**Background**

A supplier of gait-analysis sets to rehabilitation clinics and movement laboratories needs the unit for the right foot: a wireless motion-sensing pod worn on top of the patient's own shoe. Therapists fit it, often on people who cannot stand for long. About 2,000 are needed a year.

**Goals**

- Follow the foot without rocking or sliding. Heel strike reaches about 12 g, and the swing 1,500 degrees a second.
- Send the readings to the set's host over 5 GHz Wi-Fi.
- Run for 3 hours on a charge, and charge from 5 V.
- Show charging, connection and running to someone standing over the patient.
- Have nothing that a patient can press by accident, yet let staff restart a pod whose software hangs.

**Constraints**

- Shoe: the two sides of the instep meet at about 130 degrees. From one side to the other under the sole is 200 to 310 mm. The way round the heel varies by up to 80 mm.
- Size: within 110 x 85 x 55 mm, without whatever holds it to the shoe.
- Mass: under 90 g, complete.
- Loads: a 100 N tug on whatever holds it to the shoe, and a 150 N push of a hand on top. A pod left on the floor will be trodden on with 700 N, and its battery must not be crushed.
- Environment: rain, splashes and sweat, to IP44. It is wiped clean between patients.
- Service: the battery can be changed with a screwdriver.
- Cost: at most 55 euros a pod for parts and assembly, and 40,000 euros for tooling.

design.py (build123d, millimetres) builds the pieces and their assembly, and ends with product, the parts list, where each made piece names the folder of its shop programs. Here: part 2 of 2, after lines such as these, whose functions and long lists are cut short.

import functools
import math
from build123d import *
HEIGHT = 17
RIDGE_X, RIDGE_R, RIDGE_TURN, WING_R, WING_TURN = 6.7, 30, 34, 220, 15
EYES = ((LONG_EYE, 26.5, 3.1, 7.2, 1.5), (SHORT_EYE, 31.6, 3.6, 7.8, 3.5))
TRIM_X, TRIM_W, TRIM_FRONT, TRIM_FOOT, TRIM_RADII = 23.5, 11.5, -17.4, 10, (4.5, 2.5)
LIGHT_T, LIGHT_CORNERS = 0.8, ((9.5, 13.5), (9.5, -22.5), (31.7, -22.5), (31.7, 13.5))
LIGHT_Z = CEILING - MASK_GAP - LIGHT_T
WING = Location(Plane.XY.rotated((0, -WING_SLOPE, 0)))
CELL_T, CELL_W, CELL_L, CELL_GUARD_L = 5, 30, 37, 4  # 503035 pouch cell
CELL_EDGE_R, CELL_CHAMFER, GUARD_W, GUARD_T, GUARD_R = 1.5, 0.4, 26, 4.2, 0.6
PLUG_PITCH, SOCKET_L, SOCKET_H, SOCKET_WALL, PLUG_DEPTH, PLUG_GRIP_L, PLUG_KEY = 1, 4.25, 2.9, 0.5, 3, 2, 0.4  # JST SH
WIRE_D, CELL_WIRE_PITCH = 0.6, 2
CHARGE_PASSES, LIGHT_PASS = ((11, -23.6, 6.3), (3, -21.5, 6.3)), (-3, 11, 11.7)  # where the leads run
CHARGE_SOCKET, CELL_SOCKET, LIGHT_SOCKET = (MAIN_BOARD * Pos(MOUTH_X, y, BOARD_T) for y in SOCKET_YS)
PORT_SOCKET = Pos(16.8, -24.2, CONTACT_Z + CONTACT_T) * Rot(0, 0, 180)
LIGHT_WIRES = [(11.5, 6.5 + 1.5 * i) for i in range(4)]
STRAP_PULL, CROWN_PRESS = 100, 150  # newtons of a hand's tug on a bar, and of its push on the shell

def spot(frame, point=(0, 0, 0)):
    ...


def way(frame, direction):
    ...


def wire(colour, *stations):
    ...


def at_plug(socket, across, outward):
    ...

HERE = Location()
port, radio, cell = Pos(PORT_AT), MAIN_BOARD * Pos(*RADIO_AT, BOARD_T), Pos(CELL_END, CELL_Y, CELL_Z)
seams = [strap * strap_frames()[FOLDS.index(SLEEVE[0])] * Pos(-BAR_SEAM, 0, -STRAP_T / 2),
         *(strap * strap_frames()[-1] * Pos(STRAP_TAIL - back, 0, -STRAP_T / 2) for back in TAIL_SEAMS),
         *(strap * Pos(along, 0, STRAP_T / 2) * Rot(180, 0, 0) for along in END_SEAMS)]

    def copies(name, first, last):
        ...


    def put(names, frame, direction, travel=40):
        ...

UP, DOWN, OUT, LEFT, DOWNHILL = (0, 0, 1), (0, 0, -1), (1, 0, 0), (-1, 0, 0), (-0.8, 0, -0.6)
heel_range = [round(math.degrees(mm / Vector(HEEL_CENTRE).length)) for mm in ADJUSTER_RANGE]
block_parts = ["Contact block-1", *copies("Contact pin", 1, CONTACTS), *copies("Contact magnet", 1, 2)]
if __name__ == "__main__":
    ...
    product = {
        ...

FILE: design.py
        # 5 V, 0.3 A: from the magnetic lead by the contact block, a resettable fuse and a diode on the contact board, and the charge lead to the BQ21040 charger.
        # 3.7 V, 0.5 A: from the cell by its protection board and the cell lead to the main board; the third core is the charger's thermistor.
        # 3.3 V, 0.5 A at the radio's peaks: from the AP2112K regulator to the radio, the MPU-9255 motion sensor (I2C, on the main board) and the light lead.
        # The light lead returns the charge lamp to the charger, and the link and run lamps to the radio.
        # The contacts are ground, 5 V, spare, 5 V, ground, so the lead charges either way round. Behind the diode and a bleeder, all five are dead off the charger.
        # The radio is first programmed at test pads on the main board, and later over Wi-Fi.
        # There is no switch: the regulator's enable is latched. Putting the lead on cuts the 3.3 V rail for 70 ms and then switches it on, whatever the firmware does.
        # On the host's command the radio drops the latch, and the pod stays off, however it is shaken, until the lead is put on again.
        # While it is on, the radio sleeps until the sensor's interrupt wakes it.
        "cables": [
            *[wire(colour, at_plug(PORT_SOCKET, -y, True), *[(Pos(point), (0, y, 0), LEFT) for point in CHARGE_PASSES], at_plug(CHARGE_SOCKET, y, False))
              for colour, y in (("red", -PLUG_PITCH / 2), ("black", PLUG_PITCH / 2))],
            *[wire(colour, (cell, (-CELL_L, CELL_WIRE_PITCH * y, GUARD_T / 2), LEFT), at_plug(CELL_SOCKET, y, False))
              for colour, y in zip(("red", "black", "white"), range(-1, 2))],
            *[wire(colour, (HERE, (x, y, LIGHT_Z + LIGHT_T + WIRE_D / 2), LEFT), (Pos(LIGHT_PASS), (0, i - 1.5, 0), DOWNHILL), at_plug(LIGHT_SOCKET, i - 1.5, False))
              for i, (colour, (x, y)) in enumerate(zip(("red", "yellow", "blue", "green"), LIGHT_WIRES))],
        ],
        "order": [
            {"put": ["Base-1"]},
            put(["Gasket-1", "O-ring-1"], HERE, UP),
            # The block goes in after the reflow, and its tails are soldered with an iron from the far side, so that its magnets stay cool.
            {"group": "port", "steps": [{"put": ["Contact board-1"]}, put(["Charge socket-1"], HERE, UP), put(block_parts, HERE, DOWN)]},
            put(["@port"], HERE, UP),
            put(["Cell tray-1"], HERE, UP),
            put(copies("Board screw", 1, 2), HERE, UP),
            {"group": "main", "steps": [{"put": ["Main board-1"]}, put(["Radio module-1", "Radio can-1"], WING, UP),
                                        put(["Charge socket-2", "Cell socket-1", "Light socket-1"], WING, UP)]},
            put(["@main"], HERE, UP),
            put(copies("Board screw", 3, 5), WING, UP),
            put(["Charge plug-1"], PORT_SOCKET, OUT, 6),
            put(["Charge plug-2"], WING, OUT, 6),
            put(["Cell tape-1"], HERE, UP),
            put(["Cell-1"], HERE, UP),
            put(["Cell cushion-1"], HERE, UP),
            {"group": "lamps", "steps": [{"put": ["Light board-1"]}, put(["Light mask-1"], HERE, UP)]},
            put(["@lamps"], HERE, UP),
            put(copies("Board screw", 6, 7), HERE, UP),
            put(["Light plug-1"], WING, OUT, 6),
            put(["Cell plug-1"], WING, OUT, 6),
            {"group": "top", "steps": [
                {"put": ["Shell-1"]},
                {"group": "trim", "steps": [{"put": ["Trim-1"]}, put(["Window-1"], HERE, DOWN)]},
                put(["@trim"], HERE, UP)]},
            put(["@top"], HERE, UP, 60),
            put(copies("Case screw", 1, 5), HERE, DOWN),
            put(["Pad-1"], HERE, DOWN),
            {"put": ["Strap-1"], "in_place": "threaded"},
            {"put": copies("Slider", 1, 2), "along": "Strap-1"},
            {"put": copies("Stitching", 1, len(seams)), "in_place": "threaded"},
        ],
        "show": [*[{"move": {"heel length": turn}, "seconds": 2} for turn in (heel_range[1] / 2, 0)], {"light": True, "seconds": 2}],
        "spec": {"grams": 78,
                 "volts": 5, "run_hours": 3,  # it charges from 5 V, and runs from the cell at about 150 mA
                 "ip": 44,
                 "loads": [*[{"on": "Base-1", "newtons": STRAP_PULL, "way": way(eye, pull), "at": spot(eye)} for eye, *_ in EYES for pull in (DOWN, LEFT)],
                           *[{"on": "Shell-1", "newtons": CROWN_PRESS, "way": way(HERE, DOWN), "at": spot(HERE, (x, 0, HEIGHT))} for x in (RIDGE_X, TRIM_X - TRIM_W * 0.6)]]},
    }
